Pilots who film indoors and close to people fly a cinewhoop: a small camera quadcopter whose propellers turn inside ducts. Many buy the bare frame and fit their own motors, boards, camera and battery. We need that frame kit, black, for 2-inch propellers and with 90 mm between diagonal motors. The ducts must stay out of the picture and the camera needs protection in a tumble. The pack must change without tools, and a broken duct must be replaceable without unsoldering.

The maker is a plastics shop for model aircraft. It has no paint line and no equipment for setting metal inserts, and kits are put together by hand.

| Item | Target or limit |
|---|---|
| Volume | 20,000 a year |
| Factory cost, tooling spread over three years | under €4 |
| Size over everything | 140 × 140 × 70 mm |
| Mass with screws | 26 g; with 94 g of buyer's parts, 120 g at take-off |
| Motors | 14 mm across, three M1.4 on a 6.6 mm circle, 0.9 N thrust each |
| Propellers | 51 mm, blades 12.5 mm from the motor's mounting face |
| Control board | 30 × 30 mm, M1.4 on 25.5 × 25.5 mm |
| Video unit | 32.5 × 30.5 × 14.5 mm, M2 on 20 × 20 or 25.5 × 25.5 mm; 36 g with camera |
| Camera | 19 or 20 mm wide, up to 19.5 high; M2 side holes 6 mm apart, lens midway; level to 25° up |
| Battery | 35 g, 17 mm wide, 12.5 to 13.2 mm high |
| Antennas | two, soft sleeves 5.6 mm across |
| Wall bump | 10 N on a duct, propeller still free |
| Hard landing | 100 m/s², taken on one duct; pack stays in |

## Design

**What the numbers fix**

Motors 90 mm apart diagonally sit 63.6 mm apart along the sides. Half of that, 31.8 mm, is all the radius a duct can have before it meets its neighbour. The propeller takes 25.5 mm of it, and the remaining 6.3 mm must hold the tip gap, the wall and the inlet.

The loads are small but land on thin rings. In a hover each motor lifts 0.12 × 9.81 / 4 = 0.29 N, and at full throttle 0.9 N. A hard landing on one duct is 0.12 × 100 = 12 N. The same jolt puts 3.5 N on the pack and 3.6 N on the video unit with its camera.

**Keeping the ducts out of the picture**

I stack the aircraft upward from the ground: pack, control board, deck, video unit. The pack's floor is 1.3 mm thick and its opening 13.5 mm high. The board hangs from posts that end 28.2 mm up, and the motor pads run from 30.7 to 32.7 mm.

The motors can stand on the pads or hang under them. Hanging, the blades turn at 30.7 − 12.5 = 18.2 mm. Standing, they would turn at 32.7 + 12.5 = 45.2 mm, and the ducts would rise 27 mm with them. The camera would have to follow to keep its view, taking the height from 62 to 89 mm against a limit of 70. So the motors hang. The duct lips end at 22.7 mm and the lens axis lies at 43.3 mm, 20.6 mm above them.

A 30 mm board set square would put its corners 23.8 mm from the motor axes, over the blades. Turned 45°, its corners point into the gaps between the ducts and its edges stay 30 mm from the axes, outside the 27 mm throat radius.

**One piece or several**

A frame of cut carbon plates is stiff, but it needs spacers and separate camera sides, and the ducts must still be moulded. That adds a second trade and bench time, which works against the €4 aim. At 20,000 a year everything can be injection moulded.

A single moulding fails on its own shape: the arms cross over the inlets, so a core drawn along the motor axes can't reach the inlet under an arm. It would also tie a broken duct to the soldered parts. I split the kit into a guard (four ducts and the battery cage), a main frame that carries motors and board, a plate over the video unit, and a hinged cap over the camera.

The split also lets me choose two plastics. The guard is PC-ABS, which is tough and shrinks evenly, so the large rings stay round. The other three are PA6-GF30, at about 6000 MPa against 2300, because motor mounts need stiffness and small screws need a strong thread; the cap shares their resin. Both are pigmented black.

**Ducts**

The throat is 54 mm across, which leaves 1.5 mm at the blade tips. Above it the wall opens in a bell of 4.6 mm radius to a lip 62 mm across. Neighbouring lips are then 63.6 − 62 = 1.6 mm apart. At those four places a web 1.4 mm thick joins two rings, stiffened by two ribs below, and carries a post for the frame. Bridges 1.5 mm thick tie the rings again at the outside.

**Holding the pack**

A rigid cage that admits a 13.2 mm pack leaves a 12.5 mm one loose. A strap would hold both, but it is another piece to buy and thread. I cut a spring leaf into the cage roof instead. The ridge under its tip reaches 2.3 mm down, leaving 13.5 − 2.3 = 11.2 mm, so packs lift it by 1.3 to 2.0 mm.

I estimate 6.5 N of pressure on the thinnest pack and 10 N on the thickest. With friction of 0.3 on both faces the thin pack is held by 2 × 0.3 × 6.5 = 3.9 N, against 3.5 N needed. At 10 N the leaf, 14 mm wide and 1.6 mm thick where its taper begins, sees 10 × 11.65 / (14 × 1.6² / 6) = 20 MPa, and I estimate a peak of 34 MPa at the ends of its slot. PC-ABS relaxes under a steady load, so the pack should come out between flights.

**Arms that don't nod**

The arm from the rail to a motor axis is 37.9 mm long. A plain arm of 4 × 2 mm would carry the thrust, but at 0.9 N its end would move 0.9 × 37.9³ / (3 × 6000 × 2.67) = 1.0 mm, and the motor would tilt with it. Thicker arms cost mass, and wider ones also block the inlet. I keep the arm flat and hold each pad in two more directions: an upright web 1.3 mm thick from the side boss, and a sloping brace 1.6 mm thick from the camera cheek or the rear post. The cheeks and posts are needed anyway, for the camera and the plate.

Two clips on the inner side of each arm hold the motor leads. They open upward, so airflow and weight press the leads in.

**Camera, cap and plate**

The cheeks stand 20 mm apart at the foot and open by the 1° mould draft. The camera's own lower screws, in arc slots of 6 mm radius, draw them on to it; a 19 mm camera takes a 0.5 mm washer on each side. The slots give 30° of tilt.

The cap and the camera share one axis. Each M2 × 6 screw passes through the cap's eye, forms its thread in the cheek and runs about 2 mm into a 20 mm camera. If the lens lay on that axis, a 19.5 mm camera would reach 9.75 mm above it, but the hoop's inside is only 8.5 mm up at the camera's edge. I therefore hang the camera by its upper holes, with the lens 3 mm lower, and its top comes to 6.75 mm.

The video unit hangs under the plate, whose underside is at 48.5 mm, so it ends at 34.0 mm, 0.3 mm above the rails. Cheeks and rear posts leave 32.8 mm for its 32.5 mm length. Four M1.6 × 6 screws enter the plate's lugs from the sides. The antennas push into two holders behind, with 5.2 mm seats that squeeze the 5.6 mm sleeves between two straps above and one below.

**Moulds and screws**

Guard and main frame are drawn along the motor axes. Slides form the two battery loops in one, and the side holes and slots in the other. The main walls have 1° of draft, and at the antenna cradles the faces where the mould halves shut on each other lean 3°. All ten screws hold in threads formed in plastic, so there are no inserts or nuts.

**Putting it together**

The plate drops on to the main frame and takes its four side screws. The cap goes over the cheeks with its two. The guard comes up from below, centred by 3 mm spigots, with four M2 × 10 screws. In a full build, motors, board and leads go on the main frame first, the video unit under the plate, and the camera in before the cap. A broken guard comes off downward past the propellers with four screws; nothing is unsoldered.

**Check against the brief**

- Volume: met. 20,000 a year is 80 of each piece per working day, which a single-cavity mould can make.
- Cost: not costed. Four mouldings, formed threads, pigment for colour and a moulded spring serve it. Before release the moulds, spread over 60,000 kits, must be added to resin, press time, screws and handwork and set against €4.
- Size: met, 125.6 × 125.6 mm and 62 mm at the cap's highest position, against 140 × 140 × 70 mm.
- Ducts out of the picture: to be tested. The lips lie 20.6 mm below a level lens, but a wide lens may still see them. The cheeks would then have to hold the camera higher or further forward.
- Camera protection in a tumble: not met. A 12 N blow from the front, 14 mm above the cap's axis, turns it with 12 × 14 = 168 N mm. I estimate 150 N mm of friction, so the cap may swing back. Before release its eyes and their seats on the cheeks need teeth that lock into each other, to be tested at 168 N mm; the cap then tilts in steps, and its mould may need slides between the legs, besides those for the screw holes. The model doesn't have these teeth yet.
- Mass: missed. I estimate 27.5 g with screws, which makes 121.5 g at take-off. I don't want to thin the braces and the ribbed webs for 1.5 g, so before release I ask the buyer: may the kit weigh 27.5 g?
- Motors, propellers, control board and video unit: fit met, on the patterns given, with 15.2 mm free for the 14 mm motor, 1.5 mm at the blade tips and 0.3 mm along the video unit. Stiffness of the motor pads at 0.9 N to be tested.
- Camera: tilt met, with 30° of travel. For the tallest camera I estimate only 0.2 mm to the cap at full tilt; to be tested.
- Battery: fit met, 17.3 × 13.5 mm. Hold in a hard landing to be tested; 3.9 N against 3.5 N is thin, and a relaxed leaf can lose that much. The cage needs more grip first, for instance rubber let into its floors, so that a 13.2 mm pack still enters; this isn't in the model yet.
- Antennas: fit met; grip to be tested.
- Wall bump: to be tested. I estimate 1.1 mm of give, and the spigots' play can take another 0.2 mm, so as little as 0.2 mm of the gap may remain. If the blades touch, the duct walls and bridges must be thicker.
- Landing on one duct: to be tested. I estimate a peak of 42 MPa in the guard, and about 50 if the frame didn't give, where PC-ABS yields at about 50. This is the weakest point, and the guard must be thickened where the stress peaks before that test.
- Tool-free pack change and duct replacement without unsoldering: met. The thickest pack slides by hand against 2 × 0.3 × 10 = 6 N, or about 11 N on rubber floors with a friction of 0.8, and four screws free the guard.

design.py (build123d, millimetres) builds the pieces and their assembly, and ends with product, the parts list, where each made piece names the folder of its shop programs. Its other words: bodies: what moves as one, the first standing still; joints: a tree, each at 0 in the pose drawn; holds_by: the pair that keeps a setting, or hand, or load; stops: copies that meet at the end of a range; order: each copy with the way it comes from, and how far; show: about six seconds of the product at work; part_of: the larger machine; carries: the load of its use; yearly: how many are made in a year; spec: the ratings, loads, sizes and flows of such a product; tools: tool points with their payload.

FILE: design.py
"""Frame kit of a 2-inch pusher cinewhoop, as sold: its four mouldings and the ten screws that join them, without motors, boards or camera."""

import functools
import math

from build123d import *


# ---- Layout: the nose points to -y, the battery cage stands on z = 0
WHEELBASE = 90
MOTOR = WHEELBASE / 2 * math.cos(math.radians(45))
ROTORS = [(a * MOTOR, b * MOTOR) for a in (1, -1) for b in (1, -1)]
SIDE_BOSS_X, END_BOSS_Y = 29.5, 28.5  # the rear boss is like the front one
BOSSES = [(SIDE_BOSS_X, 0), (-SIDE_BOSS_X, 0), (0, END_BOSS_Y), (0, -END_BOSS_Y)]
SEAM_Z = 25.2  # the main frame stands on the guard here
TOP_Z = 50.5  # top of the video plate
PIVOT_Y, PIVOT_Z = -33.2, 46.3  # axis of the cap and of the camera's upper side holes
CAP_RANGE = (-28, 87)  # from the cheeks' crowns to their noses; a camera's lens ends the forward swing sooner
DRAFT = 1
LEAN = math.tan(math.radians(DRAFT))
SHUT_OFF = 3  # degrees, where cavity and core shut on each other along the pull
SHUT_LEAN = math.tan(math.radians(SHUT_OFF))
EDGE, ROOT = 0.3, 0.4  # radius of upper edges, and of inside corners
FAR, SUNK = 80, 0.05  # beyond every feature; how far a blend's ends lie within the faces that it joins

# ---- What the frame carries in flight
VIDEO_UNIT_KG, BATTERY_KG = 0.036, 0.035  # the video unit's 8 g camera hangs in the cheeks but is counted on the plate
TAKE_OFF_KG = 0.12
LANDING, BUMP = 100, 10  # m/s2 in a hard landing; newtons on a ring that meets a wall

# ---- Screws: (thread, pitch, length, head across, head high)
GUARD_SCREW, KEY = (2, 0.4, 10, 3.8, 2), 1.5  # ISO 4762 head for the kit's hexagon key; forms its thread in the frame
CAP_SCREW = (2, 0.4, 6, 3.5, 1.3)  # JIS B 1111 pan head; forms its thread in the cheek and clamps the cap's eye; its tip carries the camera
PLATE_SCREW = (1.6, 0.35, 6, 2.8, 0.8)  # miniature pan head; forms its thread in the plate
M2_PILOT, M2_CLEAR, M2_WIDE = 1.8, 2.2, 2.4  # the pilot at its mouth; it narrows by the draft
PIVOT_PILOT = 1.7  # in the cheeks
M16_PILOT, M16_WIDE = 1.35, 2  # wide holes take up the pitch error between two mouldings
TIP_ROOM = 0.6  # beyond a screw's tip

# ---- Guard
PROPELLER_D, TIP_GAP = 51, 1.5  # a bump of 10 N takes up 1.1 of the gap
THROAT_R, LIP_R, BELL_R, CREST_R = PROPELLER_D / 2 + TIP_GAP, 31, 4.6, 1
RING_FOOT, RING_LIP, FLANK_R = 1.1, 1.4, 9  # the wall at foot and lip; the hollow flank between them leaves it thickest in the bell
RING_Z, BELL_Z, LIP_Z, GUARD_SPLIT_Z = 17, 18.3, 22.7, 22.1
BELL_CENTRE = THROAT_R + BELL_R
BRIDGE_AT, BRIDGE_T, BRIDGE_HALF = 54.5, 1.5, 19
NOTCH_HALF, NOTCH_RUN, NOTCH_Z = 8, 2.7, 18.7
POST_D, POST_ROOT = 4.8, 1.2
SADDLE, SADDLE_W, SADDLE_Z = (-6, 11), 11, LIP_Z - RING_LIP  # joins two rings, inward and outward from each post
SADDLE_RIB_AT, SADDLE_RIB_T, SADDLE_RIB_Z = 3.8, 1.2, 18  # a rib from ring to ring on each side of the screw's head
SEAT_D, SEAT_Z = 4.2, 19.3  # the screw's head bears here
SPIGOT_D, SPIGOT_H, SPIGOT_PLAY = 3, 0.6, 0.2  # centres each boss on its post
BATTERY_W, BATTERY_H = 17.3, 13.5  # opening for a two-cell 500 mAh pack, 17 wide and 12.5 to 13.2 high
CAGE_WALL, CAGE_FLOOR, CAGE_CORNER, MOUTH = 1.5, 1.3, 0.6, 0.3  # MOUTH: chamfer that keeps the loops' edges off the pack
CAGE_X = BATTERY_W / 2 + CAGE_WALL
LOOPS = [(-9.3, -5.2), (2.5, 7.5)]
TONGUE_HALF, TONGUE_Y, LEAD_IN = 7.2, -12.5, 0.5  # leads the pack into the front loop
ROOF_Z = CAGE_FLOOR + BATTERY_H
ROOF_TOP, ROOF_BAR = ROOF_Z + 1.6, 1.6  # a bar ties the hangers ahead of the loops and behind them
LINTEL_Z, LINTEL_ROOT = 13.6, 0.8  # a lintel joins the two legs on each side, with a radius into them
SPINE_Z, SPINE_DIP, SPINE_ROOT = 20.5, 7.5, 1.5  # the wall that carries the leaf's root to the hangers dips under the board: top, half length, radius
LEAF_GAP, LEAF_ROOT_X = 1.4, -7.6  # slot round the leaf in the roof that presses the pack on to the floors
HAUNCH_H, HAUNCH_X, HAUNCH_ROOT = 1.4, -5, 0.8  # the roof thickens from here toward the spine, round the slot's ends
LEAF_END_T = 1.1  # the leaf tapers from the haunch to the presser, so that it bends evenly
PRESSER_L, PRESSER_H, PRESSER_LAND, PRESSER_TILT = 4, 2.3, 3, 0.8  # at the leaf's tip, ramped both ways; its land lies flat once the leaf is bent
FLARE = [(-0.3, 11), (0.4, 13.5), (1.5, 15)]  # top of a leg: (run, z)
HANGER_Y, HANGER_LEAN = 17.5, 0.15  # the legs run on into the rings

# ---- Main frame
SPLIT_Z, PAD_Z, DECK_Z, KEEL_Z = 30.7, 32.7, 32.1, 29.7  # pads from SPLIT_Z to PAD_Z, deck from KEEL_Z to DECK_Z
PAD_LOBE, PAD_SIDE, PAD_CORNER, PAD_RELIEF = 5.1, 3.6, 0.8, 3.2
MOTOR_PCD, MOTOR_HOLE = 6.6, 1.6  # 1102 and 1003 motors: three countersunk M1.4
MOTOR_ROOM = 7.6  # radius kept flat under a pad for the 14 mm motor
ARM_W = 4
CLIPS, CLIP_L = (11, 19.5), 2.2  # along each arm; open upward, so that weight and airflow press the motor leads in
CLIP_SLOT, CLIP_T = 1.3, 1  # pinches three twisted 0.7 leads, 1.5 across
RIB_T, VEE_T = 1.3, 1.5
BOSS_D, BOSS_TOP, BOSS_FLOOR, DIMPLE = 5.2, 31.1, 1.2, (3.4, 0.2)
BLEND, SEAM = 1.5, 0.2  # radius where ribs run into bosses; chamfer at the seam of boss and post
WEB_END = (32.6, 28.5)  # side boss to pad
TIE_END, TIE_Z = (17.6, 9.6), 26.5  # side boss to arm
VEE_X, VEE_Y, VEE_ROOT = 10.9, 22.2, 0.6  # front boss to cheek
REAR_VEE_Y, FOOT_Y = 21.2, 19.8  # rear boss to the foot under each rear post, and that foot's front edge
BOARD_PITCH = 25.5  # control board, 25.5 x 25.5, turned 45 degrees
BOARD_R = BOARD_PITCH * math.cos(math.radians(45))
BOARD_POSTS = [(BOARD_R, 0), (-BOARD_R, 0), (0, BOARD_R), (0, -BOARD_R)]
BOARD_POST_D, BOARD_PILOT = 3.8, 1.2  # pilot for M1.4
BOARD_Z = 28.2  # the board's grommets bear here
CROSS_Y, CROSS_BOW, FRONT_CROSS_Z = 15, 1.4, 31.2
RAIL_X, RAIL_T, RAIL_Z, DECK_ROOT = 11.2, 1.5, 33.7, 1
BAY_Y = 16.4  # half the room for the video unit, between cheeks and rear posts
BAY_W = 20  # at its foot; the camera's own screws in the slots draw the cheeks on to a camera 20 wide, or 19 with a 0.5 washer each side
CHEEK_T, CHEEK_EDGE, CHEEK_CORNER = 1.9, 0.5, 1.4
KNEE, NOSE, BROW, CROWN, NAPE = (-25.3, 27.4), (-41.7, 40.5), (-36.8, 51), (-28, 52.1), (-20, TOP_Z)  # (y, z)
HEEL = [(-17.6, KEEL_Z), (-21.3, SEAM_Z)]
SLOT_R, CAMERA_TILT = 6, 30  # arc of the camera's lower M2 side screws, from level to fully up
# The camera, 19.5 high at most, has its lens midway between its two side holes, 3 below the pivot, and so clears the cap at every tilt
# A camera with one hole at mid height hangs in the front ends of the slots, and takes M2 x 4 cap screws
EAR_X, EAR_Y, EAR_Z = 13.3, 21.2, 45.9  # thickened corners that take the plate's screws
LUG_X, LUG_Y, LUG_Z, LUG_T, LUG_PLAY = 10.9, 20.5, 46.1, 3.6, 0.2  # the plate's lugs sit in seats inside the ears
PLATE_SCREW_Y, PLATE_SCREW_Z = 18.6, 48.2
BRACE_T, BRACE_END_X = 1.6, 28
FRONT_BRACE = ((RAIL_X, -19.3), (27.6, -32))  # in plan
FRONT_BRACE_LOW, FRONT_BRACE_HIGH = ((12.2, 38), (26.7, SPLIT_Z)), ((12.2, 44.4), (27.1, PAD_Z))  # (x, z)
REAR_BRACE = ((12.7, 18.2), (27.6, 31.4))
REAR_BRACE_LOW, REAR_BRACE_HIGH = ((EAR_X, 39.8), (26.7, SPLIT_Z)), ((EAR_X, 44.6), (26.9, PAD_Z))
POST_T, POST_BACK = 2.5, [(24, KEEL_Z), (25.8, 41.5), (25.7, 48.3)]  # (y, z)
STAY_Y, STAY_X, STAY_Z = 23.2, 26, 32.3  # web from each rear post to its arm

# ---- Antenna holders: measured along the holder in plan, outward from its middle, and in z
HOLDER_AT, HOLDER_SPLAY, HOLDER_RISE, RIDGE_Z = (7, 24), 24, 28, 48.4
ANTENNA_D, ANTENNA_GRIP = 5.6, 0.4  # the antenna's soft sleeve is pushed in from the tip and squeezed by its seat
ANTENNA_SEAT_R = (ANTENNA_D - ANTENNA_GRIP) / 2
ANTENNA_DROP = 4  # the seat's axis below the straps' ridge
HOLDER_GAP, HOLDER_T = 5, 1.1
STRAPS, STRAP_EAVE = [(2.1, 4.9), (10.9, 13.9)], 0.9
CRADLE = (6.2, 9.4)  # a strap under the antenna, between the two above it
CRADLE_EDGE = [(3.4, 6.2), (1.8, 8.2)]  # (from the middle, below the ridge)
INNER_RAIL, OUTER_RAIL = (2.7, 4.9), (0.5, 3.6)  # their edges below the ridge
LEDGE = 0.25
GUSSET = [(3.9, 41.3), (10.5, 46.3), (12, 50), (18.5, 53.4)]
HOLDER_TIP = [(18.8, 54), (17.7, 55.8), (15, 55.9)]

# ---- Video plate
PLATE_W, PLATE_L, PLATE_R, PLATE_T, PLATE_EDGE = 33.4, 33, 3, 2, 0.5
VIDEO_W, VIDEO_L, VIDEO_H, VIDEO_R, VIDEO_PLAY = 30.5, 32.5, 14.5, 3, 0.3  # the digital video unit that hangs under it
PLATE_SPLIT_Z = TOP_Z - 0.9
SKIRT_END_X, SKIRT_Z, CORNER_Z, CORNER_Y = 14.4, 47.4, 45.4, (8.2, 10.7)
VIDEO_PITCHES, VIDEO_SINK = (20, 25.5), (3.8, 0.7)  # video unit: M2 on 20 x 20 and 25.5 x 25.5
WINDOW, WINDOW_CORNER, WINDOW_R = (24.4, 16), 2.2, 1
REAR_WINDOW = [(7.8, 11.4), (9.6, 14), (8, 16.3), (6, 16.3), (3.8, 20)]
TAIL = [(6.8, LUG_Y), (5, 22.3)]
PANEL, PANEL_DEPTH = [(6.3, -17.3), (8.3, -14), (8.3, -11.6)], 0.5
GROOVE_X, GROOVE_W, GROOVE_DEPTH = 13.8, 1, 0.6

# ---- Camera cap, about its pivot
LEG_X, LEG_T, EYE_R = 12.5, 1.5, 2.6
HOOP_OUT = [(LEG_X + LEG_T, 6.5), (8, 12), (7.6, 12.7), (3.9, 13.9)]  # (x, z)
HOOP_IN = [(LEG_X, 6.2), (7, 11.2), (3.5, 12.4)]
CAP_FRONT = [(-3, 6.2), (-4.4, 8.6), (-7.8, 11.6), (-7.8, 12.6), (-7.1, 14.6)]  # (y, z)
CAP_REAR = [(0.4, 14.6), (0.5, 6.2)]
HORN_X, HORN_T = 3.8, 1.3
HORN = [(-7, 13), (-7, 13.6), (-0.8, 15.5), (0, 15.3), (0.6, 13)]


def prism(plane, outline, start, end):
    """A polygon on the plane, drawn out from start to end along the plane's normal."""
    with BuildPart() as p:
        with BuildSketch(plane.offset(start)):
            Polygon(*outline, align=None)
        extrude(amount=end - start, dir=plane.z_dir)
    return p.part


def drafted(sketch, low, widest, high):
    """A plan outline from z = low to high, with draft both ways from the parting at z = widest."""
    with BuildPart() as p:
        for end in {low, high} - {widest}:
            extrude(sketch.moved(Location((0, 0, widest))), amount=abs(end - widest), dir=(0, 0, end - widest), taper=DRAFT)
    return p.part


def boss(at, d, low, widest, high, edge=0):
    """An upright round boss or core pin, d across at z = widest."""
    with BuildPart() as p:
        with BuildSketch(Plane.XZ) as section:
            Polygon((0, low), *[(d / 2 - LEAN * abs(z - widest), z) for z in sorted({low, widest, high})], (0, high), align=None)
            if edge:
                fillet(section.vertices().group_by(Axis.Y)[-1].sort_by(Axis.X)[-1], edge)
        revolve()
    return p.part.moved(Location(at))


def both_sides(half):
    """An outline from its half on +x."""
    return [*half, *[(-x, y) for x, y in reversed(half)]]


def side_view(start, end):
    """The upright plane through two points of the plan: (distance from start, z)."""
    run = Vector(*end) - Vector(*start)
    return Plane(start, x_dir=run, z_dir=run.cross(Vector(0, 0, 1)))


def slab(start, end, thick, widest):
    """An upright wall between two points of the plan, drafted both ways from z = widest."""
    run = Vector(*end) - Vector(*start)
    section = [(thick / 2 - LEAN * abs(rise), widest + rise) for rise in (-SEAM_Z, 0, SEAM_Z)]
    return prism(Plane(start, x_dir=Vector(0, 0, 1).cross(run), z_dir=run), both_sides(section), 0, run.length)


def round_top(wall, start, end):
    """The wall with its long upper edges rounded."""
    across = side_view(start, end).z_dir
    tops = [f for f in wall.faces() if f.normal_at().Z > 0.5]
    return wall.solid().fillet(EDGE, {e for f in tops for e in f.edges() if abs(e.tangent_at().dot(across)) < 0.1})


def rib(start, end, thick, lower, upper):
    """A rib of the main frame. lower, upper: its edges as (share of the length, z)."""
    length = math.dist(start, end)
    outline = [(share * length, z) for share, z in (*lower, *reversed(upper))]
    wall = slab(start, end, thick, SPLIT_Z) & prism(side_view(start, end), outline, -thick, thick)
    return round_top(wall, start, end) if upper[0][1] > SPLIT_Z else wall


def level(z):
    return [(0, z), (1, z)]


def height(edge, x):
    """The z of a straight edge, given by two (x, z), at x."""
    (x0, z0), (x1, z1) = edge
    return z0 + (z1 - z0) * (x - x0) / (x1 - x0)


# ---------------------------------------------------------------- Guard


def ring():
    """A duct ring: a short throat that opens upward into a bell mouth."""
    crest = (BELL_CENTRE - math.sqrt(BELL_R**2 - (LIP_Z - BELL_Z) ** 2), LIP_Z)
    under, foot = (LIP_R, LIP_Z - RING_LIP), (THROAT_R + RING_FOOT, RING_Z)
    with BuildPart() as p:
        with BuildSketch(Plane.XZ) as section:
            with BuildLine():
                Polyline(foot, (THROAT_R - LEAN * (BELL_Z - RING_Z), RING_Z), (THROAT_R, BELL_Z))
                RadiusArc((THROAT_R, BELL_Z), crest, BELL_R)
                Polyline(crest, (LIP_R, LIP_Z), under)
                RadiusArc(under, foot, -FLANK_R)
            make_face()
            inner, outer = section.vertices().group_by(Axis.Y)[-1].sort_by(Axis.X)
            fillet(inner, CREST_R)
            fillet(outer, EDGE)
        revolve()
    return p.part


@functools.cache
def duct_rooms(low=0):
    """The room inside each ring from z = low upward, out to a face within its wall."""
    with BuildPart() as room:
        with BuildSketch(Plane.XZ):
            with BuildLine():
                arc = CenterArc((BELL_CENTRE, BELL_Z), BELL_R - RING_FOOT / 2, 180, -74)
                Polyline(arc @ 1, ((arc @ 1).X, SEAM_Z), (0, SEAM_Z), (0, low), ((arc @ 0).X, low), arc @ 0)
            make_face()
        revolve()
    return [room.part.moved(Location(at)) for at in ROTORS]


def battery_way(loop):
    """The opening of one loop; it widens toward the end from which its slide draws, and has a chamfer there."""
    inner, outer = sorted(loop, key=abs)
    way = math.copysign(1, outer)
    with BuildPart() as p:
        for y, flare in ((inner, 0), (outer - way * 2 * MOUTH, 0), (outer, MOUTH), (way * FAR, MOUTH)):
            grow = LEAN * abs(y - inner) + flare
            lift = flare if way < 0 else 0  # the front floor runs on into the tongue
            with BuildSketch(Plane.XZ.offset(-y)):
                with Locations((0, CAGE_FLOOR + BATTERY_H / 2 + lift / 2)):
                    RectangleRounded(BATTERY_W + 2 * grow, BATTERY_H + 2 * grow - lift, CAGE_CORNER + grow)
        loft(ruled=True)
    return p.part


LEAF_Y = (LOOPS[0][0] + LOOPS[1][1]) / 2
LEAF_HALF = (LOOPS[1][1] - LOOPS[0][0]) / 2 - LEAF_GAP
ROOF_HALF = LEAF_HALF + LEAF_GAP + ROOF_BAR
LEAF_TIP_X = BATTERY_W / 2 - CAGE_CORNER - LEAF_GAP


def above_roof():
    """What lies above the roof, from its front bar to its rear bar."""
    along = both_sides([(ROOF_HALF + LEAN * (z - ROOF_TOP), z) for z in (ROOF_TOP, LIP_Z)])
    return prism(Plane.YZ, [(LEAF_Y + y, z) for y, z in along], -FAR, FAR)


def roof_well():
    """The room over the roof and its bars, between the hangers. Its floor rises over the haunch and is rounded into the spine."""
    walls = [(side * (BATTERY_W / 2 + LEAN * (z - ROOF_TOP)), z) for side, z in ((1, ROOF_TOP), (1, LIP_Z), (-1, LIP_Z), (-1, ROOF_TOP + HAUNCH_H))]
    with BuildPart() as p:
        with BuildSketch(Plane.XZ) as across:
            Polygon(*walls, (HAUNCH_X, ROOF_TOP), align=None)
            fillet(across.vertices().sort_by_distance(walls[-1])[0], HAUNCH_ROOT)
        extrude(amount=FAR, both=True)
        add(above_roof(), mode=Mode.INTERSECT)
    return p.part


def leaf_slot():
    """The slot round three sides of the leaf, with round ends at its root."""
    with BuildPart() as p:
        with BuildSketch(Plane.XY.offset(ROOF_Z)) as slot:
            with Locations((LEAF_ROOT_X, LEAF_Y)):
                Rectangle(LEAF_TIP_X + LEAF_GAP - LEAF_ROOT_X, 2 * (LEAF_HALF + LEAF_GAP), align=(Align.MIN, Align.CENTER))
                Rectangle(LEAF_TIP_X - LEAF_ROOT_X, 2 * LEAF_HALF, align=(Align.MIN, Align.CENTER), mode=Mode.SUBTRACT)
            fillet(slot.vertices().group_by(Axis.X)[0] + slot.vertices().group_by(Axis.X)[-1], LEAF_GAP / 2 - SUNK)
        extrude(amount=ROOF_TOP + HAUNCH_H - ROOF_Z)
    return p.part


def leaf_taper():
    """The room over the leaf where it is thinner than the roof."""
    top, beyond = ROOF_Z + LEAF_END_T, LEAF_TIP_X + SUNK
    wedge = [(HAUNCH_X, ROOF_TOP), (LEAF_TIP_X - PRESSER_L, top), (beyond, top), (beyond, ROOF_TOP)]
    return prism(Plane.XZ.offset(-LEAF_Y), wedge, -LEAF_HALF - SUNK, LEAF_HALF + SUNK)


def presser(top, length):
    """A ridge under z = top that ends at the leaf's tip and is shallower toward its root."""
    with BuildPart() as p:
        for back in (0, length):
            depth = PRESSER_H - PRESSER_TILT * back / PRESSER_L
            half = LEAF_HALF - (LEAF_HALF - PRESSER_LAND / 2) * depth / PRESSER_H
            with BuildSketch(Plane.YZ.offset(LEAF_TIP_X - back)):
                Polygon(*[(LEAF_Y + y, z) for y, z in both_sides([(LEAF_HALF, top + EDGE), (LEAF_HALF, top), (half, top - depth)])], align=None)
        loft(ruled=True)
    return p.part


def presser_pocket():
    """Cores the presser out from above."""
    return presser(ROOF_TOP, PRESSER_L - CAGE_WALL)


def battery_cage():
    """Two loops under a roof with a spring leaf, hung from the rings at its corners."""
    (front, front_in), (rear_in, rear) = LOOPS
    with BuildPart() as cage:
        with BuildSketch(mode=Mode.PRIVATE) as roof:
            with Locations((0, LEAF_Y)):
                Rectangle(2 * CAGE_X, rear - front)
        add(drafted(roof.sketch, 0, ROOF_TOP, ROOF_TOP))
        fillet(cage.edges().filter_by(Axis.Y).group_by(Axis.Z)[0], CAGE_CORNER)
        add(prism(Plane.YZ, [(LEAF_Y + y, z) for y, z in both_sides([(ROOF_HALF, ROOF_Z), (ROOF_HALF, ROOF_TOP)])], -BATTERY_W / 2 - EDGE, BATTERY_W / 2 + EDGE))

        # The gap between the loops, up to the lintels and between them to the roof
        spread = LEAN * ROOF_Z
        gap = [(front_in - spread, 0), (rear_in + spread, 0), (rear_in, ROOF_Z), (front_in, ROOF_Z)]
        with BuildSketch(Plane.YZ) as window:
            Polygon(*gap, align=None)
            Rectangle(2 * FAR, 2 * LINTEL_Z, mode=Mode.INTERSECT)
            fillet(window.vertices().group_by(Axis.Y)[-1], LINTEL_ROOT)
        extrude(amount=FAR, both=True, mode=Mode.SUBTRACT)
        with BuildSketch(Plane.XZ, mode=Mode.PRIVATE) as arch:
            RectangleRounded(BATTERY_W, 2 * ROOF_Z, CAGE_CORNER)
        add(prism(Plane.YZ, gap, -FAR, FAR) & extrude(arch.sketch, FAR, both=True, mode=Mode.PRIVATE), mode=Mode.SUBTRACT)

        # Tongue ahead of the front loop
        edge = [(front + 1, 0), (TONGUE_Y, 0), (TONGUE_Y, CAGE_FLOOR - LEAD_IN), (TONGUE_Y + 2 * LEAD_IN, CAGE_FLOOR), (front + 1, CAGE_FLOOR)]
        add(prism(Plane.YZ, edge, -TONGUE_HALF, TONGUE_HALF))

        # Hangers: each leg flares out and rises to the lip of its ring
        thick = CAGE_WALL + 2 * LEAN * (GUARD_SPLIT_Z - ROOF_TOP)
        for end, way in ((front, -1), (rear, 1)):
            outline = [(end - way, FLARE[0][1]), *[(end + way * run, z) for run, z in FLARE], (way * HANGER_Y, RING_Z + EDGE), (way * HANGER_Y, GUARD_SPLIT_Z),
                       (end + way * HANGER_LEAN, GUARD_SPLIT_Z), (end, ROOF_TOP), (end - way, ROOF_TOP)]
            for x in (CAGE_X - CAGE_WALL / 2, CAGE_WALL / 2 - CAGE_X):
                add(slab((x, -FAR), (x, FAR), thick, GUARD_SPLIT_Z) & prism(Plane.YZ, outline, -FAR, FAR))

        # Spine: a wall flush with the two hangers at the leaf's root, and the haunch beside it
        x, half = CAGE_WALL / 2 - CAGE_X, (rear - front) / 2 + HANGER_LEAN
        with BuildSketch(Plane.YZ, mode=Mode.PRIVATE) as spine:
            with Locations((LEAF_Y, 0)):
                Polygon(*both_sides([(half, ROOF_TOP), (half, GUARD_SPLIT_Z), (SPINE_DIP + HANGER_LEAN, GUARD_SPLIT_Z), (SPINE_DIP, SPINE_Z)]), align=None)
            fillet(spine.vertices().group_by(Axis.Y)[1], SPINE_ROOT)
        add(slab((x, -FAR), (x, FAR), thick, GUARD_SPLIT_Z) & extrude(spine.sketch, FAR, both=True, mode=Mode.PRIVATE))
        add(prism(Plane.XZ, [(x, ROOF_TOP), (HAUNCH_X, ROOF_TOP), (HAUNCH_X, SPINE_Z), (x, SPINE_Z)], -FAR, FAR) & above_roof())
        add([roof_well(), *[battery_way(loop) for loop in LOOPS]], mode=Mode.SUBTRACT)

        # The leaf, and the presser under its tip
        add([leaf_slot(), leaf_taper()], mode=Mode.SUBTRACT)
        add(presser(ROOF_Z, PRESSER_L))
        add(presser_pocket(), mode=Mode.SUBTRACT)
    return cage.part


def saddle(reach):
    """The web between the two rings on +x, under a post that stands at x = reach. Its ends blend into the lips, and a rib crosses it on each side of the screw."""
    with BuildPart() as p:
        with BuildSketch(Plane.XY.offset(SADDLE_Z)):
            with Locations((reach + sum(SADDLE) / 2, 0)):
                Rectangle(SADDLE[1] - SADDLE[0], SADDLE_W)
            for end in SADDLE:
                with Locations((reach + end, 0)):
                    Circle(math.dist((reach + end, 0), ROTORS[0]) - LIP_R + SUNK, mode=Mode.SUBTRACT)
        extrude(amount=LIP_Z - SADDLE_Z)
        with BuildSketch(mode=Mode.PRIVATE) as ribs:
            with Locations((reach - SADDLE_RIB_AT, 0), (reach + SADDLE_RIB_AT, 0)):
                Rectangle(SADDLE_RIB_T, SADDLE_W)
        add(drafted(ribs.sketch, SADDLE_RIB_Z, SADDLE_Z, SADDLE_Z))
        add(duct_rooms(), mode=Mode.SUBTRACT)
    return p.part


def guard_screw_holes():
    return [boss(at, M2_WIDE + 2 * LEAN * (SEAM_Z - SEAT_Z), SEAT_Z, SEAM_Z, SEAM_Z) for at in BOSSES]


@functools.cache
def make_guard():
    with BuildPart() as guard:
        # Bridges between neighbouring rings, notched underneath, and the cage in the middle
        y = BRIDGE_AT - BRIDGE_T / 2
        edge = [(NOTCH_HALF, NOTCH_Z), (NOTCH_HALF + NOTCH_RUN, RING_Z), (BRIDGE_HALF, RING_Z), (BRIDGE_HALF, LIP_Z)]
        bridge = slab((-BRIDGE_HALF, y), (BRIDGE_HALF, y), BRIDGE_T, GUARD_SPLIT_Z) & prism(Plane.XZ, both_sides(edge), -FAR, 0)
        with PolarLocations(0, 4):
            add(round_top(bridge, (-BRIDGE_HALF, y), (BRIDGE_HALF, y)))
        add(battery_cage())

        # Rings, with a radius where bridges and hangers run into them
        add(duct_rooms(), mode=Mode.SUBTRACT)
        with Locations(*ROTORS):
            add(ring())
        roots = [e for e in guard.edges().filter_by(GeomType.BSPLINE) if e.length > BELL_R and BELL_Z < (e @ 0.5).Z < GUARD_SPLIT_Z]
        fillet(roots, ROOT)

        # A saddle where two rings come closest
        add([saddle(math.hypot(x, y)).rotate(Axis.Z, math.degrees(math.atan2(y, x))) for x, y in BOSSES])

        # Posts for the main frame, each with a seat for the spigot and a hole for the screw
        add([boss(at, POST_D, GUARD_SPLIT_Z, GUARD_SPLIT_Z, SEAM_Z) for at in BOSSES])
        feet = [e for e in guard.edges(Select.NEW) if (e @ 0.5).Z < LIP_Z + EDGE]
        fillet(feet, POST_ROOT)
        add([boss(at, SEAT_D, SEAT_Z, SADDLE_Z, SADDLE_Z) for at in BOSSES])
        add(guard_screw_holes(), mode=Mode.SUBTRACT)
        add([boss(at, SPIGOT_D + 2 * SPIGOT_PLAY, SEAM_Z - SPIGOT_H - SPIGOT_PLAY, SEAM_Z, SEAM_Z) for at in BOSSES], mode=Mode.SUBTRACT)
    return guard.part


# ---------------------------------------------------------------- Main frame: its features are drawn on +x and mirrored


def cheek_out(z):
    """The outer face of a cheek; the cheeks lean outward by the draft."""
    return BAY_W / 2 + CHEEK_T + LEAN * (z - SPLIT_Z)


def cheek_rear(z):
    return -BAY_Y - LEAN * (z - KEEL_Z)


def cheek():
    """A side wall of the camera bay, with rounded nose and crown, an ear for the plate's screw and a seat for the cap's eye."""
    with BuildPart() as p:
        with BuildSketch(Plane((cheek_out(0), 0, 0), x_dir=(0, 1, 0), z_dir=(1, 0, -LEAN))) as outline:
            with BuildLine():
                Polyline(NAPE, (0, TOP_Z), (0, 0), (KNEE[0], 0), KNEE, NOSE, BROW)
                ThreePointArc(BROW, CROWN, NAPE)
            make_face()
            fillet([v for v in outline.vertices() if v.X < -BAY_Y and v.Y > 0], CHEEK_CORNER)
        extrude(amount=-CHEEK_T)
        fillet(p.edges().filter_by(lambda e: abs(e.tangent_at().X) < 0.5), CHEEK_EDGE)
        add(prism(Plane.YZ, [(-EAR_Y, EAR_Z), (0, EAR_Z), (0, TOP_Z), (-EAR_Y, TOP_Z)], RAIL_X, EAR_X))
        with Locations(Plane.YZ.shift_origin((0, PIVOT_Y, PIVOT_Z)).offset(LEG_X)):
            Cone(EYE_R + EDGE, EYE_R - EDGE, 2 * EDGE, align=(Align.CENTER, Align.CENTER, Align.MAX))
        rear = [(cheek_rear(FAR), FAR), (-BAY_Y, KEEL_Z), *HEEL, (-FAR, SEAM_Z), (-FAR, FAR)]
        add(prism(Plane.YZ, rear, 0, FAR), mode=Mode.INTERSECT)
        split(bisect_by=Plane((BAY_W / 2, 0, SPLIT_Z), z_dir=(1, 0, LEAN)))
    return p.part


def brace(plan, lower, upper, widest):
    """A sloping blade from a cheek or rear post down to a motor pad."""
    outline = [(RAIL_X, lower[0][1]), *lower, (BRACE_END_X, SPLIT_Z), (BRACE_END_X, height(upper, BRACE_END_X)), upper[0], (RAIL_X, upper[0][1])]
    return round_top(slab(*plan, BRACE_T, widest) & prism(Plane.XZ, outline, -FAR, FAR), *plan)


HOLDER_WAY = Vector(math.sin(math.radians(HOLDER_SPLAY)), math.cos(math.radians(HOLDER_SPLAY)))
HOLDER_SIDE = side_view(HOLDER_AT, Vector(HOLDER_AT) + HOLDER_WAY)  # (along, z); its normal points outward
HOLDER_END = Plane(HOLDER_AT, x_dir=HOLDER_SIDE.z_dir, z_dir=-HOLDER_WAY)  # (outward, z)
HOLDER_SLOPE = math.tan(math.radians(HOLDER_RISE))


def ridge(along):
    return RIDGE_Z + HOLDER_SLOPE * along


def up_the_holder(section, start, end):
    """An upright section, drawn about the ridge, carried up the holder's slope."""
    face = (HOLDER_END.offset(-start) * section.moved(Location((0, ridge(start))))).face()
    return Solid.extrude(face, (HOLDER_WAY + Vector(0, 0, HOLDER_SLOPE)) * (end - start))


def holder_wall(inner, outer):
    """What lies between two faces along the holder, which lean inward by the draft."""
    section = [(out + LEAN * (TOP_Z - z), z) for out, z in ((inner, 0), (outer, 0), (outer, FAR), (inner, FAR))]
    return prism(HOLDER_END, section, -FAR, FAR)


def antenna_way():
    with BuildSketch() as way:
        with Locations((0, -ANTENNA_DROP)):
            Ellipse(ANTENNA_SEAT_R, ANTENNA_SEAT_R / math.cos(math.radians(HOLDER_RISE)))
    return up_the_holder(way.sketch, STRAPS[0][0], HOLDER_TIP[0][0] + 1)


def cradle_room():
    """The room over the cradle: the lower half of the antenna's seat, open upward. Its ends lean apart by the shut-off angle."""
    with BuildSketch() as room:
        with Locations((0, -ANTENNA_DROP)):
            Ellipse(ANTENNA_SEAT_R, ANTENNA_SEAT_R / math.cos(math.radians(HOLDER_RISE)))
        Polygon(*both_sides([(ANTENNA_SEAT_R, -ANTENNA_DROP), (ANTENNA_SEAT_R + LEAN * ANTENNA_DROP, 0)]), align=None)
    below = ANTENNA_DROP + ANTENNA_SEAT_R / math.cos(math.radians(HOLDER_RISE))  # the seat's bottom, under the ridge
    front, back = [[(along + way * SHUT_LEAN * (z - ridge(along) + below), z) for z in (SPLIT_Z, FAR)] for way, along in zip((-1, 1), CRADLE)]
    return up_the_holder(room.sketch, STRAPS[0][1], STRAPS[1][0]) & prism(HOLDER_SIDE, [*front, *back[::-1]], -FAR, FAR)


def rear_post():
    """A rear post with its foot, its ear for the plate's screw, and the antenna holder that grows from it."""
    inside, outside = HOLDER_GAP / 2, HOLDER_GAP / 2 + HOLDER_T
    front = [(BAY_Y + LEAN * (z - KEEL_Z), z) for z in (TOP_Z, REAR_BRACE_LOW[0][1], KEEL_Z)]
    with BuildPart() as p:
        add(prism(Plane.YZ, [*POST_BACK, (EAR_Y + 1, POST_BACK[-1][1]), (EAR_Y, TOP_Z), front[0], front[2]], BAY_W / 2, EAR_X))
        split(bisect_by=Plane((BAY_W / 2 + POST_T, BAY_Y, SPLIT_Z), z_dir=(-1, -LEAN, -LEAN)))
        add(holder_wall(inside, FAR), mode=Mode.INTERSECT)
        ear = prism(Plane.YZ, [(EAR_Y + 0.2, front[1][1]), (EAR_Y, TOP_Z), *front[:2]], RAIL_X, FAR)
        add(ear.split(Plane((EAR_X, 0, PLATE_SCREW_Z), z_dir=(-1, 0, -LEAN))))

        # Outer rail on its gusset, with a ledge along it
        root = (1, GUSSET[0][1])
        tip = HOLDER_TIP[0]
        add(prism(HOLDER_SIDE, [root, *GUSSET, *HOLDER_TIP, (root[0], ridge(root[0]) - OUTER_RAIL[0])], 0, FAR) & holder_wall(inside, outside))
        add(prism(HOLDER_SIDE, [root, *GUSSET, tip, (root[0], ridge(root[0]) - OUTER_RAIL[1])], 0, FAR) & holder_wall(inside, outside + LEDGE))
        split(bisect_by=Plane((BAY_W / 2, 0, SPLIT_Z), z_dir=(1, 0, -LEAN)))

        # A foot down to the seam, which takes the V rib at its full depth
        heel, back = -HEEL[0][0], POST_BACK[0][0]
        foot = [(heel, SPLIT_Z), (heel, KEEL_Z), (FOOT_Y, SEAM_Z), (back - LEAN * (SPLIT_Z - SEAM_Z), SEAM_Z), (back, SPLIT_Z)]
        add(slab((RAIL_X, 0), (RAIL_X, FAR), 2 * RAIL_X - BAY_W, SPLIT_Z) & prism(Plane.YZ, foot, 0, FAR))

        # Inner rail, two gabled straps over the antenna, and the cradle under it
        with BuildSketch(mode=Mode.PRIVATE) as rail:
            with Locations((-inside - HOLDER_T / 2, -sum(INNER_RAIL) / 2)):
                Rectangle(HOLDER_T, INNER_RAIL[1] - INNER_RAIL[0])
        with BuildSketch(mode=Mode.PRIVATE) as strap:
            middle = inside + HOLDER_T / 2
            Polygon((-outside, -ANTENNA_DROP), (middle, -ANTENNA_DROP), (middle, -STRAP_EAVE), (0, 0), (-inside, -STRAP_EAVE), (-outside, -2 * STRAP_EAVE - EDGE), align=None)
        with BuildSketch(mode=Mode.PRIVATE) as cradle:
            Polygon(*both_sides([(outside, -INNER_RAIL[1]), *[(out, -drop) for out, drop in CRADLE_EDGE]][::-1]), align=None)
        add([up_the_holder(rail.sketch, STRAPS[0][0], STRAPS[1][1]), up_the_holder(cradle.sketch, *CRADLE), *[up_the_holder(strap.sketch, *span) for span in STRAPS]])
        add([antenna_way(), cradle_room()], mode=Mode.SUBTRACT)
    return p.part


def motor_pad(at):
    """A triangle with cut corners; one lobe points at the centre line."""
    with BuildSketch() as outline:
        with Locations(at):
            RegularPolygon(PAD_SIDE, 3, major_radius=False, rotation=180)
            RegularPolygon(PAD_LOBE, 3, major_radius=False, mode=Mode.INTERSECT)
        fillet(outline.vertices(), PAD_CORNER)
    pad = drafted(outline.sketch, SPLIT_Z, SPLIT_Z, PAD_Z)
    return pad.fillet(EDGE, pad.edges().group_by(Axis.Z)[-1])


def arm(motor):
    """A flat arm from the rail to a pad, with two clips for the motor leads on its inner side."""
    root = (RAIL_X, 0)
    flat = 1 - MOTOR_ROOM / math.dist(root, motor)
    run = (Vector(*motor) - Vector(*root)).normalized()
    inward = Vector(-abs(run.Y), math.copysign(run.X, run.Y))
    slot, outside = ARM_W / 2 + CLIP_SLOT, ARM_W / 2 + CLIP_SLOT + CLIP_T
    hook = [(ARM_W / 2 - CLIP_T, SPLIT_Z - CLIP_T), (outside - 2 * EDGE, SPLIT_Z - CLIP_T), (outside, SPLIT_Z), (outside - LEAN * (DECK_Z - SPLIT_Z), DECK_Z),
            (slot + EDGE, DECK_Z), (slot, DECK_Z - EDGE), (slot, SPLIT_Z), (ARM_W / 2 - CLIP_T, SPLIT_Z)]
    with BuildPart() as p:
        add(rib(root, motor, ARM_W, [(0, KEEL_Z), (flat / 2, KEEL_Z), (flat, SPLIT_Z), (1, SPLIT_Z)], [(0, DECK_Z), (1, PAD_Z)]))
        for along in CLIPS:
            at = Vector(*root) + run * along
            add(prism(side_view(at, at + inward), hook, -CLIP_L / 2, CLIP_L / 2))
        split(bisect_by=Plane.YZ.offset(RAIL_X))
    return p.part


def boss_blend(at, toward, thick, low):
    """The radius on both sides of a rib where it runs into its boss."""
    with BuildSketch() as plan:
        Circle(BOSS_D / 2 - SUNK)
        Rectangle(BOSS_D / 2 + BLEND, thick - 2 * SUNK, align=(Align.MIN, Align.CENTER))
        fillet(plan.vertices().filter_by_position(Axis.X, 0, BOSS_D / 2, inclusive=(False, False)).filter_by(lambda v: abs(v.Y) > SUNK), BLEND)
    turn = math.degrees(math.atan2(toward[1] - at[1], toward[0] - at[0]))
    return drafted(plan.sketch, low, SPLIT_Z, SPLIT_Z).moved(Location(at, (0, 0, turn)))


def wall_blend(vee_y):
    """The radius between a V rib, drawn at the rear, and the cheek or foot that it runs into."""
    start = Vector(0, END_BOSS_Y)
    run = (Vector(VEE_X, vee_y) - start).normalized()
    flank = start + Vector(-run.Y, run.X) * (VEE_T / 2 - SUNK)
    corner = flank + run * (BAY_W / 2 + SUNK - flank.X) / run.X
    reach = VEE_ROOT / math.tan(math.acos(-run.Y) / 2)
    on_rib, on_wall = corner - run * reach, corner + Vector(0, reach)
    with BuildSketch() as plan:
        with BuildLine():
            RadiusArc(on_rib, on_wall, -VEE_ROOT)
            Polyline(on_wall, on_wall + Vector(1, -0.5), (VEE_X, vee_y), on_rib + Vector(-0.5, -0.5), on_rib)
        make_face()
    return drafted(plan.sketch, SEAM_Z, SPLIT_Z, SPLIT_Z)


def lug_seat(way):
    """The room for one of the plate's lugs, open to the top and to the bay."""
    wall = [(0, LUG_Z), *[(LUG_X + LEAN * (z - PLATE_SCREW_Z), z) for z in (LUG_Z, FAR)], (0, FAR)]
    end = [(0, LUG_Z), *[(way * (LUG_Y + LUG_PLAY + LEAN * (z - LUG_Z)), z) for z in (LUG_Z, FAR)], (0, FAR)]
    return prism(Plane.XZ, wall, -FAR, FAR) & prism(Plane.YZ, end, 0, FAR)


def side_holes():
    """The pilot for the cap's screw with its lead-in, the slot for the camera's lower screw, and the holes for the plate's screws."""
    with BuildPart() as p:
        with BuildSketch(Plane.YZ.offset(BAY_W / 2)):
            with Locations((PIVOT_Y, PIVOT_Z)):
                Circle(PIVOT_PILOT / 2)
            with BuildLine(mode=Mode.PRIVATE) as swing:
                CenterArc((PIVOT_Y, PIVOT_Z), SLOT_R, -90, -CAMERA_TILT)
            SlotArc(swing.edge(), M2_WIDE)
            with Locations((PLATE_SCREW_Y, PLATE_SCREW_Z), (-PLATE_SCREW_Y, PLATE_SCREW_Z)):
                Circle(M16_WIDE / 2)
        extrude(amount=EAR_X + 1 - BAY_W / 2)
        with Locations(Plane.YZ.shift_origin((0, PIVOT_Y, PIVOT_Z)).offset(LEG_X)):
            Cone(PIVOT_PILOT / 2, M2_CLEAR / 2, (M2_CLEAR - PIVOT_PILOT) / 2, align=(Align.CENTER, Align.CENTER, Align.MAX))
    return p.part


def board_holes():
    return [boss(at, BOARD_PILOT, BOARD_Z, BOARD_Z, PAD_Z) for at in BOARD_POSTS]


@functools.cache
def make_main_frame():
    side_boss = BOSSES[0]
    with BuildPart() as half:
        # Rail and deck
        with BuildSketch(mode=Mode.PRIVATE) as deck:
            Polygon((RAIL_X, -ARM_W), (BOARD_R - 3, -ARM_W - 1), (BOARD_R, -1.5), (BOARD_R, 1.5), (BOARD_R - 3, ARM_W + 1), (RAIL_X, ARM_W), align=None)
        add([rib((RAIL_X, -BAY_Y - 1), (RAIL_X, BAY_Y + 1), RAIL_T, level(KEEL_Z), level(RAIL_Z)), drafted(deck.sketch, KEEL_Z, SPLIT_Z, DECK_Z)])

        # Truss: arm and pad, web and tie from the side boss, V rib to the end boss with its tie, cross rib for the board
        for way, cross_z, vee_y in ((1, DECK_Z, REAR_VEE_Y), (-1, FRONT_CROSS_Z, VEE_Y)):
            motor, end_boss = (MOTOR, way * MOTOR), (0, way * END_BOSS_Y)
            web_end, vee_end = (WEB_END[0], way * WEB_END[1]), (VEE_X, way * vee_y)
            add([
                arm(motor),
                motor_pad(motor),
                rib(side_boss, web_end, RIB_T, [(0, SEAM_Z), (0.1, SEAM_Z + 0.5), (0.84, SPLIT_Z), (1, SPLIT_Z)], [(0, BOSS_TOP - 0.1), (1, PAD_Z - 0.1)]),
                rib(side_boss, (TIE_END[0], way * TIE_END[1]), RIB_T, [(0, TIE_Z), (0.85, KEEL_Z), (0.93, KEEL_Z), (0.94, SPLIT_Z), (1, SPLIT_Z)], [(0, BOSS_TOP - 0.1), (1, DECK_Z)]),
                rib(end_boss, vee_end, VEE_T, level(SEAM_Z), level(SPLIT_Z)),
                rib((0, way * VEE_Y), (RAIL_X, way * VEE_Y), RIB_T, level(BOARD_Z), level(SPLIT_Z)),
                rib((-1, way * (CROSS_Y + CROSS_BOW)), (RAIL_X, way * CROSS_Y), RIB_T, [(0, BOARD_Z + EDGE), (1, KEEL_Z)], level(cross_z)),
                boss_blend(side_boss, web_end, RIB_T, TIE_Z),
                boss_blend(end_boss, vee_end, VEE_T, SEAM_Z + SEAM),
            ])
        beside_rail = half.edges().filter_by_position(Axis.X, RAIL_X, RAIL_X + RAIL_T).filter_by_position(Axis.Y, -ARM_W, ARM_W).filter_by_position(Axis.Z, DECK_Z, PAD_Z)
        fillet([e for e in beside_rail if e.length > ARM_W / 2 and abs(e.tangent_at().Y) > 0.99], DECK_ROOT)
        add([wall_blend(REAR_VEE_Y), wall_blend(VEE_Y).mirror(Plane.XZ)])
        stay = [(RAIL_X, KEEL_Z), (STAY_X - 2, KEEL_Z), (STAY_X - 1.5, SPLIT_Z), (STAY_X, SPLIT_Z), (STAY_X, STAY_Z), (RAIL_X, STAY_Z)]
        add(prism(Plane.XZ, stay, -STAY_Y - RIB_T / 2, -STAY_Y + RIB_T / 2))

        # Uprights and their braces
        add([cheek(), brace(FRONT_BRACE, FRONT_BRACE_LOW, FRONT_BRACE_HIGH, EAR_Z), rear_post(), brace(REAR_BRACE, REAR_BRACE_LOW, REAR_BRACE_HIGH, SPLIT_Z)])
        add([lug_seat(1), lug_seat(-1), side_holes()], mode=Mode.SUBTRACT)

        # Motor holes
        with Locations((MOTOR, MOTOR, PAD_Z), (MOTOR, -MOTOR, PAD_Z)):
            Hole(PAD_RELIEF / 2, PAD_Z - SPLIT_Z)
            with PolarLocations(MOTOR_PCD / 2, 3, start_angle=180):
                CounterSinkHole(MOTOR_HOLE / 2, MOTOR_HOLE / 2 + EDGE, PAD_Z - SPLIT_Z, counter_sink_angle=90)
        split(bisect_by=Plane.YZ)

    with BuildPart() as frame:
        add(half.part)
        mirror(about=Plane.YZ)
        # Bosses that stand on the guard, and posts for the control board
        bosses = [boss(at, BOSS_D, SEAM_Z, SPLIT_Z, BOSS_TOP, EDGE) for at in BOSSES]
        add([each.chamfer(SEAM, None, each.edges().group_by(Axis.Z)[0]) for each in bosses]
            + [boss(at, SPIGOT_D, SEAM_Z - SPIGOT_H, SEAM_Z, SEAM_Z) for at in BOSSES]
            + [boss(at, BOARD_POST_D, BOARD_Z, SPLIT_Z, (FRONT_CROSS_Z if at[1] < 0 else DECK_Z) + 0.1, EDGE) for at in BOARD_POSTS])
        add([boss(at, M2_PILOT, SEAM_Z - SPIGOT_H, SEAM_Z - SPIGOT_H, BOSS_TOP - BOSS_FLOOR) for at in BOSSES] + board_holes(), mode=Mode.SUBTRACT)
        chamfer([e for e in frame.edges().group_by(Axis.Z)[0] if e.radius > M2_CLEAR / 2], SPIGOT_PLAY)
        with Locations(*[(x, y, BOSS_TOP) for x, y in BOSSES]):
            Hole(DIMPLE[0] / 2, DIMPLE[1])
    return frame.part


# ---------------------------------------------------------------- Video plate and camera cap


def lug_holes():
    """Pilot holes through the plate's lugs on +x."""
    with BuildPart() as p:
        with BuildSketch(Plane.YZ.offset(LUG_X - LUG_T - TIP_ROOM)):
            with Locations((PLATE_SCREW_Y, PLATE_SCREW_Z), (-PLATE_SCREW_Y, PLATE_SCREW_Z)):
                Circle(M16_PILOT / 2)
        extrude(amount=LUG_T + 2 * TIP_ROOM)
    return p.part


@functools.cache
def make_video_plate():
    under = TOP_Z - PLATE_T
    with BuildPart() as plate:
        with BuildSketch(mode=Mode.PRIVATE) as square:
            RectangleRounded(PLATE_W, PLATE_L, PLATE_R)
        add(drafted(square.sketch, CORNER_Z, PLATE_SPLIT_Z, TOP_Z))
        chamfer(plate.edges().group_by(Axis.Z)[-1], PLATE_EDGE)

        # Room for the video unit between two skirts, which are deeper round the corners
        with BuildSketch(mode=Mode.PRIVATE) as room:
            RectangleRounded(VIDEO_W + 2 * VIDEO_PLAY, VIDEO_L + 2 * VIDEO_PLAY, VIDEO_R + VIDEO_PLAY)
        hollow = drafted(room.sketch, CORNER_Z, CORNER_Z, under)
        add(hollow.fillet(EDGE, hollow.edges().group_by(Axis.Z)[-1]), mode=Mode.SUBTRACT)
        add(prism(Plane.XZ, both_sides([(SKIRT_END_X, CORNER_Z), (SKIRT_END_X - LEAN * (under - CORNER_Z), under)]), -FAR, FAR), mode=Mode.SUBTRACT)
        add(prism(Plane.YZ, both_sides([(CORNER_Y[1], CORNER_Z), (CORNER_Y[0], SKIRT_Z)]), -FAR, FAR), mode=Mode.SUBTRACT)

        # Front and rear bars, with a lug at each end, chamfered to enter its seat
        inside = BAY_W / 2 - LUG_PLAY
        with BuildSketch(Plane.XY.offset(under)):
            Polygon(*both_sides([(inside, -LUG_Y), (inside, LUG_Y), *TAIL]), align=None)
        extrude(amount=PLATE_T)
        near, wide = BAY_Y + LUG_PLAY, LUG_T + 2 * LEAN * (TOP_Z - PLATE_SCREW_Z)
        with BuildSketch(mode=Mode.PRIVATE) as lugs:
            with GridLocations(2 * LUG_X - LUG_T, near + LUG_Y, 2, 2):
                Rectangle(wide, LUG_Y - near)
        for lug in drafted(lugs.sketch, LUG_Z, TOP_Z, TOP_Z).solids():
            add(lug.chamfer(EDGE, None, lug.edges().group_by(Axis.Z)[0]))

        # Above the video unit each lug runs on into the plate at its full width
        with BuildSketch(mode=Mode.PRIVATE) as necks:
            with GridLocations(2 * LUG_X - LUG_T, PLATE_L, 2, 2):
                Rectangle(wide, PLATE_T)
        add(drafted(necks.sketch, under, TOP_Z, TOP_Z))
        add([lug_holes(), lug_holes().mirror(Plane.YZ)], mode=Mode.SUBTRACT)

        # Windows, recessed panel and grooves
        with BuildSketch(Plane.XY.offset(TOP_Z)) as windows:
            window = Rectangle(*WINDOW)
            chamfer(window.vertices(), WINDOW_CORNER)
            Polygon(*both_sides(REAR_WINDOW), align=None)
            fillet(windows.vertices(), WINDOW_R)
        extrude(amount=-PLATE_T, mode=Mode.SUBTRACT)
        chamfer([e for e in plate.edges(Select.LAST).group_by(Axis.Z)[-1] if (e @ 0.5).Y < WINDOW[1] / 2 + 1], PLATE_EDGE)
        with BuildSketch(Plane.XY.offset(TOP_Z)) as panel:
            Polygon(*both_sides(PANEL), align=None)
            fillet(panel.vertices(), WINDOW_R)
        extrude(amount=-PANEL_DEPTH, mode=Mode.SUBTRACT)
        fillet(plate.edges(Select.LAST).group_by(Axis.Z)[0], EDGE)
        with BuildSketch(Plane.XY.offset(TOP_Z)):
            with GridLocations(2 * GROOVE_X, 0, 2, 1):
                Rectangle(GROOVE_W, VIDEO_PITCHES[1])
        extrude(amount=-GROOVE_DEPTH, mode=Mode.SUBTRACT)
        fillet(plate.edges(Select.LAST).filter_by(Axis.Y).group_by(Axis.Z)[0], EDGE)

        # Both hole patterns of the video unit
        with Locations((0, 0, TOP_Z)):
            with GridLocations(VIDEO_PITCHES[0], VIDEO_PITCHES[0], 2, 2):
                Hole(M2_CLEAR / 2, PLATE_T)
            with GridLocations(VIDEO_PITCHES[1], VIDEO_PITCHES[1], 2, 2):
                CounterBoreHole(M2_CLEAR / 2, VIDEO_SINK[0] / 2, VIDEO_SINK[1], PLATE_T)
    return plate.part


@functools.cache
def make_camera_cap():
    depths = (CAP_FRONT[2][0] - 1, 0, EYE_R + 1)
    with BuildPart() as cap:
        # Faceted hoop, drafted both ways from the plane of its legs
        for y in depths:
            thin = LEAN * abs(y)
            outer = [(x - thin, z - thin) for x, z in [(LEG_X + LEG_T, -2 * EYE_R), *HOOP_OUT]]
            inner = [(x + thin, z + thin) for x, z in [(LEG_X, -2 * EYE_R), *HOOP_IN]]
            with BuildSketch(Plane.XZ.offset(-y)):
                Polygon(*both_sides(outer), *both_sides(inner)[::-1], align=None)
        loft(ruled=True)

        # Side outline: round eyes, slim legs, and a visor that juts forward
        with BuildSketch(Plane.YZ):
            with BuildLine():
                Polyline((-EYE_R, 0), *CAP_FRONT, *CAP_REAR, (EYE_R, 0))
                RadiusArc((EYE_R, 0), (-EYE_R, 0), EYE_R)
            make_face()
        extrude(amount=FAR, both=True, mode=Mode.INTERSECT)

        # Horns
        with BuildPart(mode=Mode.PRIVATE) as details:
            plan = [(HORN_X + side * (HORN_T / 2 - LEAN * abs(y)), y) for side in (1, -1) for y in depths[::side]]
            add(prism(Plane.YZ, HORN, 0, FAR) & prism(Plane.XY, plan, 0, FAR))
            mirror(about=Plane.YZ)
        add(details.part)
        with BuildSketch(Plane.YZ):
            Circle(M2_CLEAR / 2)
        extrude(amount=FAR, both=True, mode=Mode.SUBTRACT)
    return cap.part

# ---------------------------------------------------------------- Bought screws


def screw(d, pitch, length, head_d, head_h, socket=0):
    """A pan head screw with a cross recess, or a cap screw with a hexagon socket; the head stands on z = 0."""
    with BuildPart() as p:
        Cylinder(head_d / 2, head_h, align=(Align.CENTER, Align.CENTER, Align.MIN))
        fillet(p.edges().sort_by(Axis.Z)[-1], head_h * (0.15 if socket else 0.6))
        Cylinder(d / 2, length, align=(Align.CENTER, Align.CENTER, Align.MAX))
        chamfer(p.edges().sort_by(Axis.Z)[0], pitch / 2)
        if socket:
            with BuildSketch(Plane.XY.offset(head_h)):
                RegularPolygon(socket / 2, 6, major_radius=False)
            extrude(amount=-head_h * 0.6, mode=Mode.SUBTRACT)
        else:
            for plane in (Plane.XZ, Plane.YZ):
                add(prism(plane, both_sides([(d / 6, head_h * 0.2), (d / 2, head_h)]), -d / 8, d / 8), mode=Mode.SUBTRACT)
    return p.part


def make_guard_screw():
    return screw(*GUARD_SCREW, socket=KEY)


def make_cap_screw():
    return screw(*CAP_SCREW)


def make_plate_screw():
    return screw(*PLATE_SCREW)


if __name__ == "__main__":
    guard_screw, cap_screw, plate_screw = make_guard_screw(), make_cap_screw(), make_plate_screw()
    assembly = Compound(children=[
        Location() * make_guard(),  # Guard-1
        Location() * make_main_frame(),  # Main frame-1
        Location() * make_video_plate(),  # Video plate-1
        Location((0, PIVOT_Y, PIVOT_Z)) * make_camera_cap(),  # Camera cap-1
        *[Location((x, y, SEAT_Z), (180, 0, 0)) * guard_screw for x, y in BOSSES],  # Guard screw
        *[Location((side * EAR_X, way * PLATE_SCREW_Y, PLATE_SCREW_Z), (0, side * 90, 0)) * plate_screw for side in (1, -1) for way in (-1, 1)],  # Plate screw
        *[Location((side * (LEG_X + LEG_T), PIVOT_Y, PIVOT_Z), (0, side * 90, 45)) * cap_screw for side in (1, -1)],  # Cap screw
    ])


def thread(size, forming=False):
    """A screw's thread; forming: it presses its own into plastic."""
    return [{"male": True, "d": size[0], "pitch": -size[1] if forming else size[1], "from": [0, 0, 0], "to": [0, 0, -size[2]]}]


BLACK = "#2e2e30 plastic"

product = {
    "name": "90 mm cinewhoop frame",
    "part_of": "2-inch cinewhoop quadcopter",
    "yearly": 20000,
    "pieces": {
        "Guard": {"folder": "guard", "material": "PC-ABS", "finish": BLACK},
        "Main frame": {"folder": "main_frame", "material": "PA6-GF30", "finish": BLACK},
        "Video plate": {"folder": "video_plate", "material": "PA6-GF30", "finish": BLACK},
        "Camera cap": {"folder": "camera_cap", "material": "PA6-GF30", "finish": BLACK},
        "Guard screw": {"bought": "thread-forming socket cap screw M2 x 10", "material": "steel", "finish": "blackened steel", "threads": thread(GUARD_SCREW, forming=True)},
        "Plate screw": {"bought": "thread-forming pan head screw M1.6 x 6, cross recess", "material": "steel", "finish": "nickel", "threads": thread(PLATE_SCREW, forming=True)},
        "Cap screw": {"bought": "pan head screw M2 x 6, cross recess, with thread lock patch", "material": "steel", "finish": "nickel",
                      "threads": thread(CAP_SCREW, forming=True)},
    },
    "bodies": {"airframe": ["Guard-1", "Main frame-1", "Video plate-1"], "cap": ["Camera cap-1"]},
    "joints": [{"name": "cap tilt", "type": "hinge", "on": "airframe", "moves": "cap", "at": [0, PIVOT_Y, PIVOT_Z], "axis": [1, 0, 0], "range": list(CAP_RANGE),
                "holds_by": ["Cap screw-1", "Camera cap-1"]}],  # each screw clamps an eye on its seat: slacken, set, tighten
    "stops": [{"joint": "cap tilt", "at": end, "between": ["Camera cap-1", "Main frame-1"]} for end in CAP_RANGE],
    "order": [
        {"put": ["Main frame-1"]},
        {"put": ["Video plate-1"], "from": [0, 0, 1], "travel": 20},
        {"put": ["Plate screw-1", "Plate screw-2"], "from": [1, 0, 0], "travel": 15},
        {"put": ["Plate screw-3", "Plate screw-4"], "from": [-1, 0, 0], "travel": 15},
        {"put": ["Camera cap-1"], "from": [0, 0, 1], "travel": 20},
        {"put": ["Cap screw-1"], "from": [1, 0, 0], "travel": 15},  # in a full build the camera goes between the cheeks first
        {"put": ["Cap screw-2"], "from": [-1, 0, 0], "travel": 15},
        {"put": ["Guard-1"], "from": [0, 0, -1], "travel": 20},
        {"put": [f"Guard screw-{n}" for n in range(1, 5)], "from": [0, 0, -1], "travel": 30},
    ],
    "show": [{"move": {"cap tilt": 55}, "seconds": 2}, {"move": {"cap tilt": 30}, "seconds": 1}, {"move": {"cap tilt": -10}, "seconds": 2}, {"move": {"cap tilt": 0}, "seconds": 1}],
    # The kit has no supply, drive or cable of its own. The buyer's 7.4 V pack lies in the cage and feeds a 12 A board on the four
    # board posts; the motor leads run in the clips beside the arms, the antenna leads through the plate's rear window.
    "tools": [{"on": "Video plate-1", "at": [0, 0, TOP_Z - PLATE_T - VIDEO_H / 2], "payload_kg": VIDEO_UNIT_KG},
              {"on": "Guard-1", "at": [0, 0, CAGE_FLOOR + BATTERY_H / 2], "payload_kg": BATTERY_KG}],
    "carries": [{"on": ["Video plate-1"], "newtons": round(VIDEO_UNIT_KG * LANDING, 1)}],
    "spec": {
        "size": [126, 126, None],
        "grams": 26,
        "mates": [["Main frame-1", f"PCD {MOTOR_PCD}"], ["Main frame-1", f"holes {BOARD_PITCH}"], *[["Video plate-1", f"holes {pitch}"] for pitch in VIDEO_PITCHES]],
        "loads": [{"on": "Guard-1", "newtons": round(BATTERY_KG * LANDING, 1), "way": [0, 0, -1], "at": [0, sum(LOOPS[0]) / 2, CAGE_FLOOR]},
                  {"on": "Guard-1", "newtons": BUMP, "way": [0, 1, 0], "at": [MOTOR, -MOTOR - LIP_R, GUARD_SPLIT_Z]},
                  {"on": "Guard-1", "newtons": round(TAKE_OFF_KG * LANDING), "way": [0, 0, 1], "at": [MOTOR, -MOTOR - THROAT_R - RING_FOOT / 2, RING_Z]}],
    },
}
